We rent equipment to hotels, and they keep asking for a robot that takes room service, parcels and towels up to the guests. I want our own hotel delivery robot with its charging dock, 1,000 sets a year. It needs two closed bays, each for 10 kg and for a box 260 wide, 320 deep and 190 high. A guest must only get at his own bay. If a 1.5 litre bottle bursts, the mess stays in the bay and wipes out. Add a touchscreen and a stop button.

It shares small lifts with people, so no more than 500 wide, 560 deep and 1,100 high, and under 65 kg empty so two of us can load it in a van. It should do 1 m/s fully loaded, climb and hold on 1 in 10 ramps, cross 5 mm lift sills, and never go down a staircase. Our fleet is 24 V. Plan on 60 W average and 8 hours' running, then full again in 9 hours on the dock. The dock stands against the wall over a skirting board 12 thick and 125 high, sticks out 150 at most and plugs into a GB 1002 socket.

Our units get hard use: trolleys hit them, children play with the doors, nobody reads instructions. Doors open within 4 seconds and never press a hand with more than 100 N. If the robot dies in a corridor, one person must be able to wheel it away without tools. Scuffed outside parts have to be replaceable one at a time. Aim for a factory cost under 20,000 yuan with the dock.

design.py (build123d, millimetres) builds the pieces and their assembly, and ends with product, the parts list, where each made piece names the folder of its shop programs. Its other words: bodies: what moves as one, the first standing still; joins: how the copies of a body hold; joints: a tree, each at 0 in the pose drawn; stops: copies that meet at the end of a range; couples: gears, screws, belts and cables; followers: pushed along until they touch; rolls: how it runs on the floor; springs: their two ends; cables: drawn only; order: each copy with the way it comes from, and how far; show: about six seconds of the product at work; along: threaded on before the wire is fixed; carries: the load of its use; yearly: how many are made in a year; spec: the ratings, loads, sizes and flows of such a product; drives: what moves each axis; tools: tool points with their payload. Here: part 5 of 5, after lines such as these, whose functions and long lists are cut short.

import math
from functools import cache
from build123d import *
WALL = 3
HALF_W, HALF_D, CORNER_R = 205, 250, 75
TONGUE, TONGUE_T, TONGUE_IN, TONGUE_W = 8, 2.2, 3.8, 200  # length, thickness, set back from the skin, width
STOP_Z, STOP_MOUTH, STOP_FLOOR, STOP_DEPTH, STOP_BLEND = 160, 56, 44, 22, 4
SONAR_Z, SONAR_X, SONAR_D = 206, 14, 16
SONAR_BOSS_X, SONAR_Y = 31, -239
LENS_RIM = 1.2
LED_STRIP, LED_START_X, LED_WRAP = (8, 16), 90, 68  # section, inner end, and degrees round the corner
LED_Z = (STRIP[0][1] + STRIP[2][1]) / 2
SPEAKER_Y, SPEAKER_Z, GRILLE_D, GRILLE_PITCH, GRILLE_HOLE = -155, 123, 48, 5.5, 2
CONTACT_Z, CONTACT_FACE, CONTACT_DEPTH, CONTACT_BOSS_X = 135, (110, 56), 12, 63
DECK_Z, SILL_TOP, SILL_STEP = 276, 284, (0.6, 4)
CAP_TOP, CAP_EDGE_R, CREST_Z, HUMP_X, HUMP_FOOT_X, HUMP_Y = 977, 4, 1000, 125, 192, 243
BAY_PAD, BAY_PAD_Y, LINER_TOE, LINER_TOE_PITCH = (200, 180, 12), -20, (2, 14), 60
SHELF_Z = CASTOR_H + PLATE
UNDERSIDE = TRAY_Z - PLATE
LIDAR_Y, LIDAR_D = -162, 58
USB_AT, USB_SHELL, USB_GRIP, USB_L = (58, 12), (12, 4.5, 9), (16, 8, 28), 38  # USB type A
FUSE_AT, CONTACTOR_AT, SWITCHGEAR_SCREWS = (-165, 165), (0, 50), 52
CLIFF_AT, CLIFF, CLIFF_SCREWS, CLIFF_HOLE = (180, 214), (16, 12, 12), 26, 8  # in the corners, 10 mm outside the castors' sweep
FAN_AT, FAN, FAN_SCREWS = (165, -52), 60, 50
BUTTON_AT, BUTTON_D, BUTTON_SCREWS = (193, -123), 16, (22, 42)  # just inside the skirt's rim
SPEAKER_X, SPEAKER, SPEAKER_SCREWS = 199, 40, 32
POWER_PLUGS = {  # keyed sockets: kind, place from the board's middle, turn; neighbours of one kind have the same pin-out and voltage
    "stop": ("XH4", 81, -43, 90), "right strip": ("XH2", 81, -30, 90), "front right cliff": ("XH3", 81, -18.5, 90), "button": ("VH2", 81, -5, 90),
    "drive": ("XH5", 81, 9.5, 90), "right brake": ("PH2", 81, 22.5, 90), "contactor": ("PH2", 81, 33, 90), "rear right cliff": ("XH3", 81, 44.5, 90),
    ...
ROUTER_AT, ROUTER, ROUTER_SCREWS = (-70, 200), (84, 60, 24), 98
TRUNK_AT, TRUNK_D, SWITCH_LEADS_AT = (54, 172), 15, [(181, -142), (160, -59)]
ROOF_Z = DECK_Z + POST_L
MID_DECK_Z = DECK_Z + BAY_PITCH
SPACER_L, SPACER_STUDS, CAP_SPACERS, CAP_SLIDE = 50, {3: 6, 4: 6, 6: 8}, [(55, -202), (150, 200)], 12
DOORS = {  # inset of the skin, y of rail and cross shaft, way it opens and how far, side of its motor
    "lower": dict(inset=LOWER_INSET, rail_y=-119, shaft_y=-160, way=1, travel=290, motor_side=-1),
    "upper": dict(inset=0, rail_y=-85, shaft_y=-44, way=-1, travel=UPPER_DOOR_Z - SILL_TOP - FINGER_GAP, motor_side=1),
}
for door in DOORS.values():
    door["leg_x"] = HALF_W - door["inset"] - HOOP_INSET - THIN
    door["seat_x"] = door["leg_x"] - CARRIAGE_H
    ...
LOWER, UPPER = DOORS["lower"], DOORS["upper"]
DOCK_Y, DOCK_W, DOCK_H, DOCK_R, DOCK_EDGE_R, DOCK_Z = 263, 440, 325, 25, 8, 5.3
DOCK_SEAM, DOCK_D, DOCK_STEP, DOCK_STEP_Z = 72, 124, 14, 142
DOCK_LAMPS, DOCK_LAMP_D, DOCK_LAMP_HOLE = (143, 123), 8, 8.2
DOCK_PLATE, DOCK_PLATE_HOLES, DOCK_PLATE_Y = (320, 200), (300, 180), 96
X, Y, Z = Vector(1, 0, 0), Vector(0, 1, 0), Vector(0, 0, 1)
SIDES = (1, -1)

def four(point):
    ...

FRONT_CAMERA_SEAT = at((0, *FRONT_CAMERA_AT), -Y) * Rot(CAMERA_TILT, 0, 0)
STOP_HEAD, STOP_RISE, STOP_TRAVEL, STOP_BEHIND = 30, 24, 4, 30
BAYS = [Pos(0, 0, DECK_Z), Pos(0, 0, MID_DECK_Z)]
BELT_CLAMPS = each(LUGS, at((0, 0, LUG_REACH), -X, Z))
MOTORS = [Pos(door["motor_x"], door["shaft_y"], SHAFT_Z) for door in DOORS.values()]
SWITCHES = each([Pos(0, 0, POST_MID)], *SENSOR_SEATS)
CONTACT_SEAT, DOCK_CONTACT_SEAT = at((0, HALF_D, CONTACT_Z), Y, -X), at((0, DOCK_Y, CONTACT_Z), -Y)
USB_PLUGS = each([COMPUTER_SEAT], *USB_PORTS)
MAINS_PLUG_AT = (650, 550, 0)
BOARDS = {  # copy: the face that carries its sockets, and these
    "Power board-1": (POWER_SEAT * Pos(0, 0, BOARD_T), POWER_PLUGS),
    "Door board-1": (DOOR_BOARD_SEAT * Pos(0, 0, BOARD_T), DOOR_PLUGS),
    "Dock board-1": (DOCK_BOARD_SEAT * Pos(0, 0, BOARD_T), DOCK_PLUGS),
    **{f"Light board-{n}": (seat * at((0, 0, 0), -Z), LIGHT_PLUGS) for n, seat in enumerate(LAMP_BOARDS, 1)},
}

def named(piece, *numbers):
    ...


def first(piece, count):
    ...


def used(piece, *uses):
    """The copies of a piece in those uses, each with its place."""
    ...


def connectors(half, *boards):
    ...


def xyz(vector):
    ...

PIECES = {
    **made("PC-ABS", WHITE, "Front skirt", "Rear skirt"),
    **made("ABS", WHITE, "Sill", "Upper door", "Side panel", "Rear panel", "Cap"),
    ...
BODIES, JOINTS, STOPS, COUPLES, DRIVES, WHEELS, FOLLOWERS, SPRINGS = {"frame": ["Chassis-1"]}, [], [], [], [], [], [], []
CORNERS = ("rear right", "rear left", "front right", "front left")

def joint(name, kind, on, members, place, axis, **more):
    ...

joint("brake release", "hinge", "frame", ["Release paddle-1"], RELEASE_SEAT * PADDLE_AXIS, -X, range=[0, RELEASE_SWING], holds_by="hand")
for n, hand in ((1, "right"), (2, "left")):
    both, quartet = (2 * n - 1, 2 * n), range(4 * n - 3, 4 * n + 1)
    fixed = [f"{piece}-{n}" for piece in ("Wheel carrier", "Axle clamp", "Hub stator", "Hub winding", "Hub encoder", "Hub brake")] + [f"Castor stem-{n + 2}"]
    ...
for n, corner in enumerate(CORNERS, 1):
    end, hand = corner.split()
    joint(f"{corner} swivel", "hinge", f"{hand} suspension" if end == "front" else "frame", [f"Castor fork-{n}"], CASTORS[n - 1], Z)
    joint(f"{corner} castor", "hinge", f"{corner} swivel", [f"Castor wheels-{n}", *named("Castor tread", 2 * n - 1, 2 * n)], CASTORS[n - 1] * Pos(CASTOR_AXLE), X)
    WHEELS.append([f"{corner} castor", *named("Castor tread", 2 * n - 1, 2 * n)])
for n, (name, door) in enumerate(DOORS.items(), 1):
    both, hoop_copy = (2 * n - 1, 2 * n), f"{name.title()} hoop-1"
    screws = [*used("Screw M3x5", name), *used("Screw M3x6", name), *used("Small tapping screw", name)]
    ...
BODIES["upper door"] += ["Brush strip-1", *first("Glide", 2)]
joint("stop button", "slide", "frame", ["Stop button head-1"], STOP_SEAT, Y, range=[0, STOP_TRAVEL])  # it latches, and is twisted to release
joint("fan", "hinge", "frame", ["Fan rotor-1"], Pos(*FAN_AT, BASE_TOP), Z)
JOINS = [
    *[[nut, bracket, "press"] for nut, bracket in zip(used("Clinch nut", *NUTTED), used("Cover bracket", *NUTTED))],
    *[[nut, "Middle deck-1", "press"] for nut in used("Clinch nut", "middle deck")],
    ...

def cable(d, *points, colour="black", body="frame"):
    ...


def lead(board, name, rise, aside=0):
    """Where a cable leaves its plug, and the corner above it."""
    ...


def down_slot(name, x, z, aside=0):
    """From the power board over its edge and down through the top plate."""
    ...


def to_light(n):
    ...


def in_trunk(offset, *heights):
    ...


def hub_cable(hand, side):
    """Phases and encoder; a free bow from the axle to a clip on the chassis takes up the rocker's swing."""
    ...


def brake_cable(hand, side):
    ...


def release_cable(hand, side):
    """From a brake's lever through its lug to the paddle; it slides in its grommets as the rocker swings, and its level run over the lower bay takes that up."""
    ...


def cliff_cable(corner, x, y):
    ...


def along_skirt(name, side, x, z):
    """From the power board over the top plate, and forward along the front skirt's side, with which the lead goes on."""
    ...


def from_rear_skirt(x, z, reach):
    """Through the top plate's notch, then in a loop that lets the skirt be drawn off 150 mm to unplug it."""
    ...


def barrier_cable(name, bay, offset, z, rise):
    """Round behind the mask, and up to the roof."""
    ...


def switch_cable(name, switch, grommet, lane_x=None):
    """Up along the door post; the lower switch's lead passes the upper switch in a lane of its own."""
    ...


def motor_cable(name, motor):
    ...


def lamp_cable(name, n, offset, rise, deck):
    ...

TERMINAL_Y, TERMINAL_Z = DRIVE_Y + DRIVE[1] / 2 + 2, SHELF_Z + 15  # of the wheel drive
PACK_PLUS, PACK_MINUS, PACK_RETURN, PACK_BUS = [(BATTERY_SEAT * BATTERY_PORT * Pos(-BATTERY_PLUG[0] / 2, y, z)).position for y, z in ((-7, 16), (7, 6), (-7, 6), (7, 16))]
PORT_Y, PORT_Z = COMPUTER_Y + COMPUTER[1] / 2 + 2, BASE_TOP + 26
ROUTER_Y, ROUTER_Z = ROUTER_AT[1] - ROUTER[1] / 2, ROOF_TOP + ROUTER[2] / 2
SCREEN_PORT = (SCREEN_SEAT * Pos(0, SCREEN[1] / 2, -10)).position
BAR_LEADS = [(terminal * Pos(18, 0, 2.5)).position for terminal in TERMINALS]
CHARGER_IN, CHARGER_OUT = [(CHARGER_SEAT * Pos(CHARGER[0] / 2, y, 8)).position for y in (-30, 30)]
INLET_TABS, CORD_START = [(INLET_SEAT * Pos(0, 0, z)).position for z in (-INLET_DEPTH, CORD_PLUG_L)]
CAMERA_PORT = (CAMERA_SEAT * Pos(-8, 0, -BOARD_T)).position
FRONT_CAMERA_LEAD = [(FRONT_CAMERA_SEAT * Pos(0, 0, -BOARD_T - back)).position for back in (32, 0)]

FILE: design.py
CAMERA_USB, LIDAR_USB = [(plug * Pos(0, 0, USB_L)).position for plug in USB_PLUGS]
LED_LEAD = (WALL + LENS_RIM + LED_STRIP[0] / 2 - HALF_D, LED_Z)
HANDS = list(zip(("right", "left"), SIDES))
CORD_D = 6.4

CABLES = {
    "battery plus": cable(5, PACK_PLUS, PACK_PLUS - X * 25, (-130, 190, 160), (FUSE_AT[0], 182, 160), (FUSE_AT[0], 182, SHELF_Z + 28), colour="red"),
    "fuse link": cable(5, (FUSE_AT[0], FUSE_AT[1] - 28, 114), (FUSE_AT[0], 98, 114), (-115, 82, 114), (-108, CONTACTOR_AT[1], 65), (-19, CONTACTOR_AT[1], 65), colour="red"),
    "drive plus": cable(5, (-10, CONTACTOR_AT[1] - 28, 70), (-10, 0, 70), (-44, -40, 85), (-44, -92, TERMINAL_Z), (-44, TERMINAL_Y, TERMINAL_Z), colour="red"),
    "drive minus": cable(5, PACK_MINUS, PACK_MINUS - X * 21, (-103, 70, PACK_MINUS.Z), (-103, 48, 88), (-52, -10, 88), (-52, -45, 88), (-52, -92, TERMINAL_Z), (-52, TERMINAL_Y, TERMINAL_Z)),
    **{f"{hand} motor": hub_cable(hand, side) for hand, side in HANDS},
    **{f"{hand} brake": brake_cable(hand, side) for hand, side in HANDS},
    **{f"{hand} release": release_cable(hand, side) for hand, side in HANDS},
    **{f"{corner} cliff": cliff_cable(corner, *point) for corner, point in zip(CORNERS, four(CLIFF_AT))},
    "board plus": cable(3, *down_slot("battery", -127, 150, -4), (-135, 150, 150), (FUSE_AT[0], 150, 150), (FUSE_AT[0], 150, SHELF_Z + 28), colour="red"),
    "board minus": cable(3, *down_slot("battery", -117, PACK_RETURN.Z, 4), (-117, PACK_RETURN.Y - 40, PACK_RETURN.Z), PACK_RETURN - X * 16, PACK_RETURN),
    "battery bus": cable(3, *down_slot("battery bus", -117, PACK_BUS.Z), (-117, PACK_BUS.Y, PACK_BUS.Z), PACK_BUS, colour="grey"),
    **{
        f"charge {pole}": cable(3, bar, (x, bar.Y, bar.Z), (x, 215, bar.Z + 19), *from_rear_skirt(x, z, 130), (POWER_PLUGS["charge"][1] + aside, 84, z), *lead("Power board-1", "charge", z - 214, aside)[::-1], colour=colour)
        for pole, colour, aside, bar, x, z in zip(("minus", "plus"), ("black", "red"), (2, -2), BAR_LEADS, (2, 6), (256, 260))
    },
    "rear camera": cable(4, CAMERA_PORT, CAMERA_PORT - Y * 6, *from_rear_skirt(CAMERA_PORT.X, 250, 150), (-68, 84, 250), (-68, 5, 250), (-68, 5, PORT_Z), (-68, PORT_Y, PORT_Z), colour="grey"),
    "rear light": cable(3, *lead("Power board-1", "rear light", 36), (3, 110, 244), (-120, 110, 244), (-120, 136, 244), (-40, 136, 244), *to_light(1), colour="white"),  # with slack to draw the skirt off
    "power button": cable(4, *down_slot("button", 127, 162), (142, 40, 162), (142, -95, 162), (206, -95, 162), (206, BUTTON_AT[1], 125), (206, BUTTON_AT[1], 93), (*BUTTON_AT, 70), (*BUTTON_AT, UNDERSIDE + 28)),
    "stop": cable(4, *along_skirt("stop", 1, 200, 212), (160, -220, 212), (45, -220, 212), (45, -220, STOP_Z), (45, -178, STOP_Z), (0, -178, STOP_Z), (0, STOP_DEPTH + STOP_BEHIND - HALF_D, STOP_Z), colour="orange"),
    "sonar": cable(4, *along_skirt("sonar", -1, 200, 212), (-160, -212, SONAR_Z), (0, -212, SONAR_Z), (0, SONAR_Y + 8, SONAR_Z), colour="grey"),
    **{
        f"{hand} strip": cable(3, *along_skirt(f"{hand} strip", side, 201, 200), *[(side * x, y, z) for x, y, z in ((165, -228, 200), (70, -228, 200), (70, *LED_LEAD), (LED_START_X, *LED_LEAD))], colour="white")
        for hand, side in HANDS
    },
    "coil": cable(3, *down_slot("contactor", 117, 125), (106, 80, 108), (106, 70, 65), (19, 70, 65), colour="orange"),
    "drive bus": cable(4, *down_slot("drive", 127, 105), (118, 56, 75), (0, -20, 85), (0, -50, 85), (0, -92, TERMINAL_Z), (0, TERMINAL_Y, TERMINAL_Z), colour="grey"),
    "fan": cable(3, *lead("Power board-1", "fan", 34), (104, 18, 242), (104, 18, 196), (104, -60, 196), (FAN_AT[0] - FAN / 2, -60, 196)),
    "computer": cable(4, *lead("Power board-1", "computer", 33), (-45, 4, PORT_Z + 33), (-45, 4, PORT_Z), (-45, PORT_Y, PORT_Z), colour="red"),
    "computer bus": cable(4, *lead("Power board-1", "computer bus", 40), (-20, 4, PORT_Z + 33), (-20, 4, PORT_Z), (-20, PORT_Y, PORT_Z), colour="grey"),
    "lidar": cable(4, LIDAR_USB, (LIDAR_USB.X, LIDAR_Y, LIDAR_USB.Z), (-LIDAR_D / 2, LIDAR_Y, LIDAR_USB.Z)),
    "front camera": cable(4, CAMERA_USB, (CAMERA_USB.X, LIDAR_Y, CAMERA_USB.Z), (93, LIDAR_Y, CAMERA_USB.Z), (90, -113, CAMERA_USB.Z), (90, -113, 263), (0, -140, 263), *FRONT_CAMERA_LEAD, colour="grey"),
    "speaker": cable(
        3, (20, PORT_Y, PORT_Z), (20, 8, PORT_Z), (45, 8, 206), (117, 8, 206), (117, 56, 206), (117, 56, 166), (137, 25, 176), (137, SPEAKER_Y, 176),
        (162, SPEAKER_Y, 176), (162, SPEAKER_Y, SPEAKER_Z), (SPEAKER_X - 17, SPEAKER_Y, SPEAKER_Z),
    ),
    "trunk": cable(6, *lead("Power board-1", "trunk", 28), *in_trunk((-0.2, -4.2), 236, 960), *lead("Door board-1", "trunk", 29)[::-1]),
    "network": cable(
        5, (57.5, PORT_Y, PORT_Z), (57.5, 10, PORT_Z), (57.5, 45, 247), (66, 120, 247), *in_trunk((4.8, 0.8), 247, 972), (5, 205, 972), (-5, 210, ROUTER_Z), (ROUTER_AT[0] + ROUTER[0] / 2, 210, ROUTER_Z), colour="blue",
    ),
    "screen network": cable(5, (-82, ROUTER_Y, ROUTER_Z), (-82, 148, ROUTER_Z), (-160, 148, 945), (-160, 60, 962), (-82, 60, SCREEN_PORT.Z), SCREEN_PORT - X * 82, colour="blue"),  # with slack to lift the cap
    "screen": cable(3, *lead("Door board-1", "screen", 38), (-15, 98, 969), (-15, 52, 978), (-62, 52, SCREEN_PORT.Z), SCREEN_PORT - X * 62, colour="red"),
    "router": cable(3, *lead("Door board-1", "router", 20), (-70, 135, ROUTER_Z + 25), (-70, 135, ROUTER_Z), (-70, ROUTER_Y, ROUTER_Z), colour="red"),
    "lower motor": motor_cable("lower", MOTORS[0]),
    "upper motor": motor_cable("upper", MOTORS[1]),
    "lower shut": switch_cable("lower shut", SWITCHES[0], SWITCH_LEADS_AT[0], 170),
    "lower open": switch_cable("lower open", SWITCHES[1], SWITCH_LEADS_AT[0]),
    "upper open": switch_cable("upper open", SWITCHES[2], SWITCH_LEADS_AT[1], 164),
    "upper shut": switch_cable("upper shut", SWITCHES[3], SWITCH_LEADS_AT[1]),
    "lower lamp": lamp_cable("lower", 2, (-3.8, 4), 14, MID_DECK_Z),
    "upper lamp": lamp_cable("upper", 3, (-4.6, -0.8), 14, ROOF_Z),
    "lower barrier": barrier_cable("lower", BAYS[0], 1.7, 890, 19),
    "upper barrier": barrier_cable("upper", BAYS[1], -1.7, 897, 23),
    "mains": cable(6, INLET_TABS, INLET_TABS - X * 30, CHARGER_IN + X * 40, CHARGER_IN, body="dock"),
    "charger": cable(4, CHARGER_OUT, CHARGER_OUT + X * 25, lead("Dock board-1", "charger", 22)[1] + X * 180, *lead("Dock board-1", "charger", 22)[::-1], colour="red", body="dock"),
    **{
        f"dock {name}": cable(d, *lead("Dock board-1", name, rise), *[(DOCK_CONTACT_SEAT * Pos(x, y, -CONTACT_DEPTH - z)).position for z in (38, 16)], body="dock")
        for name, d, rise, x, y in (("contacts", 4, 20, -25, 0), ("presence", 3, 27, -42, -15))
    },
    **{
        f"dock {name}": cable(3, *lead("Dock board-1", name, rise), (x, DOCK_Y + DOCK_PLATE_Y - 20 - rise, 285), *[(x, DOCK_Y + DOCK_SEAM, DOCK_Z + DOCK_H - z) for z in (36, 16)], colour="white", body="dock")
        for name, x, rise in zip(("lamp", "supply lamp"), DOCK_LAMPS, (32, 36))
    },
    "mains cord": {"d": CORD_D, "finish": "black rubber", "through": [
        ["dock", xyz(CORD_START), [1, 0, 0]], ["dock", [361, 355, CORD_D / 2], [0.96, 0.28, 0]], ["dock", [539, 378, CORD_D / 2], [0.8, 0.6, 0]],
        ["dock", [615, 490, CORD_D / 2], [0.5, 0.87, 0]], ["dock", [*MAINS_PLUG_AT[:2], 14], [0.5, 0.87, 0]],
    ]},
}


def put(names, way=Z, travel=60):
    return {"put": [names] if isinstance(names, str) else list(names), "from": xyz(way), "travel": travel}


def fasten(piece, *uses, travel=20):
    """Steps that bring fasteners in along their own axes."""
    ways = {}
    for name, place in used(piece, *uses).items():
        ways.setdefault(tuple(xyz(Plane(place).z_dir)), []).append(name)
    return [put(names, way, travel) for way, names in ways.items()]


def aside(name, steps, way=Z, travel=150, path=None):
    """A group is built on the bench, then brought in."""
    return [{"group": name, "steps": steps}, {"put": [f"@{name}"], "path": path} if path else put(f"@{name}", way, travel)]


def header(socket):
    """A socket with its contacts."""
    kind, n = socket.split()[1].split("-")
    ways = int(kind[2])
    return [socket, *first(f"Contact {kind}", int(n) * ways)[-ways:]]


def fit_board(board):
    """A board gets its sockets, and is laid on its bosses or spacers."""
    way = Plane(BOARDS[board][0]).z_dir
    return aside(board.lower().replace("-", " "), [put(board), *[put(header(socket), way, 20) for socket in connectors("Socket", board)]], way, 60)


def plug_in(*boards):
    return [put(connectors("Plug", board), Plane(BOARDS[board][0]).z_dir, 20) for board in boards]


def nut_brackets(use, way=Z):
    """Brackets get their clinch nuts on the bench, and are screwed on."""
    steps = []
    for bracket, (nut, place) in zip(used("Cover bracket", use), used("Clinch nut", use).items()):
        steps += aside(bracket.lower().replace("-", " "), [put(bracket), put(nut, Plane(place).z_dir, 10)], way, 40)
    return steps + fasten("Screw M4x8", use)


def castor(n):
    return put([f"Castor stem-{n}", f"Castor fork-{n}", f"Castor wheels-{n}", *named("Castor tread", 2 * n - 1, 2 * n)], -Z)


def wheel_unit(n):
    motor = [f"{piece}-{n}" for piece in ("Hub stator", "Hub winding", "Hub encoder", "Hub brake", "Hub brake lever", "Hub brake disc", "Hub rotor", "Hub magnets", "Hub cover", "Tyre")]
    out = X * SIDES[n - 1]
    rocker = aside(f"wheel unit {n}", [
        put(f"Wheel carrier-{n}"),
        put(f"Bush-{2 * n - 1}", X),
        put(f"Bush-{2 * n}", -X),
        put(motor + named("Hub bearing", 2 * n - 1, 2 * n), -Z),
        put(f"Axle clamp-{n}", -Z),
        put(named("Screw M6x20", *range(4 * n - 3, 4 * n + 1)), -Z),
    ], out)
    return [put(f"Pivot block-{n}", out, 80), *rocker, put(f"Pivot washer-{n}", out)]


def door_drive(n, name):
    return aside(f"{name} drive", [
        put(f"Cross shaft-{n}"),
        put([f"Door motor-{n}", f"Door motor output-{n}"], -X, 300),
        put(f"Motor bracket-{n}", -X, 300),
        *fasten("Washer", name), *fasten("Screw M4x8", name),
        *[put([f"Pillow block-{k}", f"Pillow ring-{k}"], -X * (-1) ** k, 80) for k in (2 * n - 1, 2 * n)],
        *[put(f"Pulley-{k}", -X * (-1) ** k) for k in (2 * n - 1, 2 * n)],
        *fasten("Set screw", name), put(named("Small set screw", 2 * n - 1, 2 * n)),
    ])


def idler_unit(n):
    out = -X * (-1) ** n
    return aside(f"idler {n}", [put(f"Idler bracket-{n}"), put([f"Idler-{n}", f"Idler core-{n}"], out), put(f"Screw M4x16-{n}", out), put(f"Idler nut-{n}", -out)], out, 80)


def rail_unit(n):
    """The stops keep the carriage on its rail, at the height at which its door is hung."""
    out = -X * (-1) ** n
    return aside(f"rail {n}", [put([f"Rail-{n}", f"Carriage-{n}"]), put(named("Rail stop", 2 * n - 1, 2 * n), out, 20)], out, 60)


def bay(n, use, seals=()):
    lamp = f"Light board-{n + 1}"
    steps = [put(f"Bay liner-{n}"), put(f"Lamp lens-{n + 1}", Y), *fit_board(lamp), *fasten("Small tapping screw", use), *plug_in(lamp)]
    steps += [put([f"Bay lip-{n}", *seals], -Y), put(f"Light barrier-{n}"), put(used("Cover bracket", use), Y), *fasten("Large tapping screw", use)]
    return [put(f"Bay pad-{n}", travel=20), *aside(use, steps, -Y, 450), *fasten("Screw M4x8", use)]


def hang_door(name, seals=(), glides=()):
    steps = [put(f"{name.title()} door-1"), put([f"{name.title()} hoop-1", *seals], Y, 100), *fasten("Small tapping screw", name)]
    steps += [put(glide, X * side, 20) for glide, side in zip(glides, SIDES)]
    return [*aside(f"{name} leaf", steps, -Y, 220), *fasten("Screw M3x5", name)]


def screen_strap(n):
    return aside(f"screen strap {n}", [put(f"Screen strap-{n}"), put(named("Screen pad", 2 * n - 1, 2 * n))], -Z, 60)


def side_panel(n, use):
    side = SIDES[n - 1]
    steps = [put(f"Side panel-{n}"), put([f"Panel stay-{n}", *used("Cover bracket", use)], -X * side), *fasten("Large tapping screw", use)]
    return aside(use, steps, path=[[0, 0, TONGUE + 1], [80 * side, 0, 0]])


DOCK_STEPS = [
    put("Dock back-1"),
    *aside("dock electrics", [
        put("Dock plate-1"), put(used("Clinch standoff", "dock"), Y), put("Charger-1", -Y), *fasten("Screw M3x5", "charger"),
        *fit_board("Dock board-1"), *fasten("Screw M3x6", "dock board"), *plug_in("Dock board-1"),
    ], -Y),
    *fasten("Large tapping screw", "dock plate"),
    put(["Dock lamp-1", "Supply lamp-1"], -Y),
    *aside("dock face", [
        put("Dock front-1"), put(["Dock contact body-1", *first("Dock contact", 2)], Y), *fasten("Large tapping screw", "dock contacts"),
        put("Inlet-1", Y), put("Inlet boot-1", -X), put("Dock reflector-1", -Y),
    ], -Y),
    *fasten("Large tapping screw", "dock", travel=130),
    put(first("Dock foot", 4), -Z),
    put("Cord plug-1", X),
]


def copies_in(steps):
    return [name for step in steps for name in step.get("put") or copies_in(step["steps"]) if not name.startswith("@")]


def power_plug(name):
    kind = POWER_PLUGS[name][0]
    return f"Plug {kind}-{[other for other, (its_kind, *_) in POWER_PLUGS.items() if its_kind == kind].index(name) + 1}"


SKIRT_PLUGS = [power_plug(name) for name in ("stop", "sonar", "right strip", "left strip")]  # plugged from the open rear, once the front skirt is on
SWIVELS = [name for name in BODIES if name.endswith("swivel")]
DRIVE_OFF = 450
joint("dock", "slide", "frame", copies_in(DOCK_STEPS), DOCK_CONTACT_SEAT, Y, range=[0, DRIVE_OFF], loose=True)
BODIES["dock"].append("Mains plug-1")

ORDER = [  # machine screws, studs and set screws that bear on metal get medium thread locker, which is not listed as a join
    put("Chassis-1"),
    castor(1), castor(2), put(first("Castor nut", 2)),
    put("Button bracket-1", -Z), *fasten("Screw M4x6", "button", travel=10), put("Power button-1", -Z), {"put": ["Power button nut-1"], "path": [[0, 0, 28], [40, 0, 0]]},
    *nut_brackets("low seam"), *nut_brackets("rear skirt", -Z), put(used("Cover bracket", "front skirt"), -Z), *fasten("Screw M4x8", "front skirt"),
    *aside("running gear", [put("Pivot axle-1"), *wheel_unit(1), *wheel_unit(2), *fasten("Screw M6x12", "pivot")], travel=200),
    *fasten("Screw M6x16", "pivot blocks"), put(first("Large set screw", 2), Y, 20), castor(3), castor(4),
    put(first("Cable clip", 2), Y, 20), *fasten("Washer", "clips"), *fasten("Screw M4x8", "clips"),
    put(["Wheel drive-1", "Fuse holder-1", "Contactor-1", *first("Cliff sensor", 4)]), *fasten("Screw M4x6", "chassis units"),
    put("Battery tray-1"), *fasten("Screw M4x6", "tray"), put("Battery pad-1", Y),
    put(used("Pillar", "lower")), *fasten("Screw M6x16", "lower pillars"),
    *aside("electronics deck", [
        put("Top plate-1"), put(first("Slot grommet", 2) + first("Conduit grommet", 2), travel=20), put("Hold down pad-1", -Z),
        put(first("Damper", 4) + first("Damper rod", 4)), put(first("Damper nut", 4)), put(first("Damper nut", 8)[4:], -Z), put(first("Strut spring", 2), -Z), put(first("Spring cap", 4), -Z),
        put(first("Rocker buffer", 4), -Z), *fasten("Screw M6x12", "buffers"),
        put(used("Pillar", "upper")), *fasten("Screw M6x16", "upper pillars"),
        put("Speaker bracket-1", -Z), *fasten("Screw M4x8", "speaker"), put("Speaker-1", X), *fasten("Screw M3x5", "speaker"),
        put(first("Board spacer", 6)), *fit_board("Power board-1"), *fasten("Screw M3x6", "power board"),
        put(["Lidar-1", "Computer-1"]), *fasten("Screw M3x8", "lidar"), *fasten("Washer", "computer"), *fasten("Screw M4x8", "computer"),
        put(first("Guide spacer", 2)), *fasten("Washer", "guides"), *fasten("Screw M4x8", "guides"),
        put(["Fan-1", "Fan rotor-1"]), *fasten("Screw M4x20", "fan"),
    ]),
    *fasten("Screw M6x16", "top plate"), put([plug for plug in connectors("Plug", "Power board-1") if plug not in SKIRT_PLUGS], travel=20),
    *nut_brackets("high seam"), *nut_brackets("recess"),
    *aside("upper frame", [
        put("Bay deck-1"), put(used("Cover bracket", "slot"), -Z), *fasten("Screw M4x8", "slot"), *nut_brackets("rear panel"), *fasten("Screw M3x8", "stays"),
        put("Camera bracket-1", -Z), *fasten("Screw M4x8", "camera bracket"), put("Front camera-1", Plane(FRONT_CAMERA_SEAT).z_dir), *fasten("Screw M3x5", "front camera"),
        *[step for n in range(1, 5) for step in idler_unit(n)], *fasten("Screw M4x8", "idlers"),
        put(first("Door post", 2) + first("Rear upright", 2)), *fasten("Screw M5x16", "deck"),
        *aside("middle deck", [put("Middle deck-1"), *fasten("Clinch nut", "middle deck")], travel=350), *fasten("Screw M4x10", "middle deck"), *nut_brackets("release"),
        *aside("roof", [put("Roof-1"), *fasten("Clinch nut", "roof"), put(used("Clinch standoff", "roof"), -Z)]), *fasten("Screw M5x16", "roof"),
        put(["Deck grommet-1", *first("Grommet", 2), *first("Small grommet", 4), *named("Conduit grommet", 3, 4)], travel=20), {"put": ["Cable tie-1"], "in_place": "tied"},
        put(["Release handle-1", "Release paddle-1"], Y), *fasten("Screw M4x8", "release handle"),
        *[step for n in range(1, 5) for step in rail_unit(n)], *fasten("Screw M3x8", "rails"),
        *[put(named(piece, *numbers), way, 20) for numbers, way in (((1, 2), -Y), ((3, 4), Y)) for piece in ("End switch", "Screw M3x12")],
        put(first("Long spacer", 2), -Z), *fasten("Screw M4x8", "roof buffers"), put(used("Door buffer", "roof"), -Z),
    ]),
    *fasten("Screw M6x16", "deck"), *[{"put": [plug], "path": [[0, -12, 0], [15 * side, 0, 0], [0, -150, 0]]} for plug, side in zip(first("USB plug", 2), SIDES)],
    *door_drive(1, "lower"), *door_drive(2, "upper"), *fasten("Screw M4x10", "pillow blocks"), *fasten("Screw M4x6", "motors"),
    {"put": first("Belt", 4), "in_place": "threaded"},
    *[put(f"Belt clamp-{n}", Plane(place).z_dir, 10) for n, place in enumerate(BELT_CLAMPS, 1)],  # each stays on its belt by itself, at the tooth where it is put
    *[put(f"Belt lug-{n}", -X * (-1) ** n) for n in range(1, 5)], *fasten("Screw M3x6", *DOORS, travel=10),
    *fit_board("Door board-1"), *fasten("Screw M3x6", "door board"), *plug_in("Door board-1"), put("Router-1"), *fasten("Screw M4x6", "router"),
    *bay(1, "lower bay", ["Bay seal-1"]), *bay(2, "upper bay"), *fasten("Screw M4x8", "masks"),
    *aside("sill", [put("Sill-1"), put(used("Door buffer", "sill")), *fasten("Screw M4x8", "sill buffers", travel=60)], -Y), *fasten("Screw M3x8", "sill"),
    *hang_door("lower"), *hang_door("upper", ["Brush strip-1"], first("Glide", 2)),
    *side_panel(1, "right panel"), *side_panel(2, "left panel"), *fasten("Screw M4x10", "side panels"), *fasten("Screw M4x8", "stays"),
    *aside("cap", [
        put("Cap-1"), put(first("Insert", 4), -Z), put("Screen gasket-1", -Z), put(["Screen-1", "Screen glass-1"], -Z),
        *screen_strap(1), *screen_strap(2), *fasten("Large tapping screw", "screen"), put(first("Cap spacer", 4), -Z), put(first("Keyhole screw", 2), -Z),
    ], path=[[0, CAP_SLIDE, 0], [0, 0, 150]]),
    *fasten("Screw M6x12", "cap"),
    put("Rear panel-1", Y, 100), *fasten("Screw M4x8", "back"),
    *aside("front skirt", [
        put("Front skirt-1"), put(["Right light strip-1", "Left light strip-1"], Y, 260), *fasten("Small tapping screw", "light strips"), put(first("LED strip", 2), Y, 260),
        put(["Sonar-1", *first("Sonar sleeve", 2)], Y), *fasten("Small tapping screw", "sonar"),
        put(["Stop button-1", "Stop button head-1"], -Y), put("Stop button nut-1", Y),
    ], -Y, 280),
    *fasten("Large tapping screw", "slot"),
    put(SKIRT_PLUGS, travel=20),
    put("Battery-1", Y, 300), *aside("battery strap", [put("Battery strap-1"), put("Hold down pad-2", -Y, 40)], path=[[0, 0, 3], [0, 100, 0]]),
    *fasten("Screw M4x6", "battery"), put("Battery plug-1", Y),
    *aside("rear skirt", [
        put("Rear skirt-1"), put("Lamp lens-1", -Y), *fit_board("Light board-1"), put(["Contact block-1", "Rear camera-1"], -Y, 40),
        *fasten("Small tapping screw", "rear", "camera"), *fasten("Large tapping screw", "contacts"), *plug_in("Light board-1"),
        put(first("Charging bar", 2), Y), *fasten("Screw M3x8", "bars"),
        put(named("Board spacer", 7, 8), -Y), put(first("Ring terminal", 2), -Y), *fasten("Screw M3x5", "terminals"),
    ], Y, 280),
    *fasten("Screw M4x20", "rear skirt"), *fasten("Screw M4x10", "recess"),
    *[put(named("Seam screw", n, n + 2), X * side, 20) for n, side in enumerate(SIDES, 1)],
    *aside("charging dock", DOCK_STEPS, Y),
    put("Mains plug-1"),
]

product = {
    "name": "Hotel delivery robot with charging dock",
    "yearly": 1000,
    "pieces": PIECES,
    "bodies": BODIES,
    "joins": JOINS,
    "joints": JOINTS,
    "stops": STOPS,
    "couples": COUPLES,
    "followers": FOLLOWERS,
    "springs": SPRINGS,
    "drives": DRIVES,
    "rolls": {"along": [0, -1, 0], "wheels": WHEELS},
    "tools": [{"on": f"Bay liner-{n}", "at": [0, BAY_PAD_Y, z + 12], "payload_kg": 10} for n, z in ((1, DECK_Z), (2, MID_DECK_Z))],
    "carries": [{"on": [liner], "newtons": 100} for liner in first("Bay liner", 2)],
    # Rails
    #   battery  25.6 V from the pack's protection board through its plug (battery plus); charged at 29.2 V, 5 A through the bars (charge plus and minus), and a relay
    #            and three diodes in parallel on the power board; the relay opens when the pack reports that it is full (battery bus)
    #   wheels   25.6 V, 13 A, 26 A peak: 30 A fuse, contactor, wheel drive (fuse link, drive plus and minus, 4 mm2)
    #   logic    25.6 V, 4 A: 10 A fuse beside the pack (board plus and minus, 1.3 mm2), 7 A fuse on the power board, switched by the power button (power button)
    #   run      25.6 V, 0.9 A from the logic rail through a 3 A fuse and the stop button's first contact: contactor and brakes (stop)
    #   doors    25.6 V, 1.1 A from the same fuse through the stop button's second contact (stop, trunk)
    #   12 V     5 A converter on the power board, 2.7 A drawn: computer with lidar and cameras (computer); fan and lights behind a 2 A fuse
    #   12 V     5 A converter on the door board, fed through a 2 A fuse (trunk), 1.5 A drawn: screen (screen), router (router), bay lamps, barriers and end switches
    #   5 V      a regulator on each of the two boards, 0.14 A at most: controllers, CAN, sonar, cliff sensors and the door encoders
    #   dock     100-240 V, 1.5 A to the fused charger, whose case has the earth core (mains cord, mains); its 29.2 V, 5 A (charger) reach the contacts (dock contacts) through a relay
    # Loads and inputs (cable)
    #   hub motors with Hall sensors and encoders: wheel drive, 15 A a channel (right and left motor, drive bus)
    #   their spring brakes: transistors of the power board, on the run rail (right and left brake); without current they hold 171 N, and a 7 degree ramp pulls with 93;
    #     the paddle in the rear panel lifts both for as long as it is pulled, and needs no current (right and left release)
    #   door motors with encoders: a DRV8870 each on the door board, limited to 0.55 A, which is 50 N at the door; their worms hold the doors (lower and upper motor);
    #     a door turns back, opening or closing, when its shunt shows 20 N more than it needs, and a closing one when its bay's light barrier sees a hand (lower and upper barrier)
    #   end switches: inputs of the door board (lower and upper shut and open), without whose 'shut' the wheels are not enabled; bay lamps: its transistors (lower and upper lamp)
    #   stop button: drops the contactor and both brakes, and cuts the door rail (stop, coil)
    #   sonar and cliff sensors: inputs of the power board (sonar, four cliffs), where a covered or dead cliff sensor reads as a drop; fan and lights: its transistors (fan, right and left strip, rear light)
    #   lidar, cameras and speaker: computer (lidar, front and rear camera, speaker), which is on CAN (computer bus) and, with the screen, on the router (network, screen network);
    #     it drives only as fast as it can stop on the floor that the leading camera sees (0.7 m from 1.2 m/s, at 1.5 m/s2), and at 0.5 m/s on slopes
    #   presence switch and lamps of the dock: the relay's coil, its output and its supply on the dock board (dock presence, dock lamp, dock supply lamp)
    "cables": list(CABLES.values()),
    "order": ORDER,
    "show": [
        {"light": True, "seconds": 0.3},
        {"move": {"roll": DRIVE_OFF, "dock": DRIVE_OFF, **dict.fromkeys(SWIVELS, 180)}, "seconds": 1.5},
        {"move": {"upper door": UPPER["travel"]}, "seconds": 1.2},
        {"move": {"upper door": 0}, "seconds": 1},
        {"move": {"lower door": LOWER["travel"]}, "seconds": 1.2},
        {"move": {"lower door": 0}, "seconds": 1},
        {"move": {"roll": 0, "dock": 0, **dict.fromkeys(SWIVELS, 0)}, "seconds": 1.5},
    ],
    "spec": {
        "grams": 61000,  # an estimate: 58 kg for the robot and 3 kg for its dock
        "size": [None, None, CREST_Z],
        "volts": 24,
        "watts": 60,
        "run_hours": 8,
    },
}
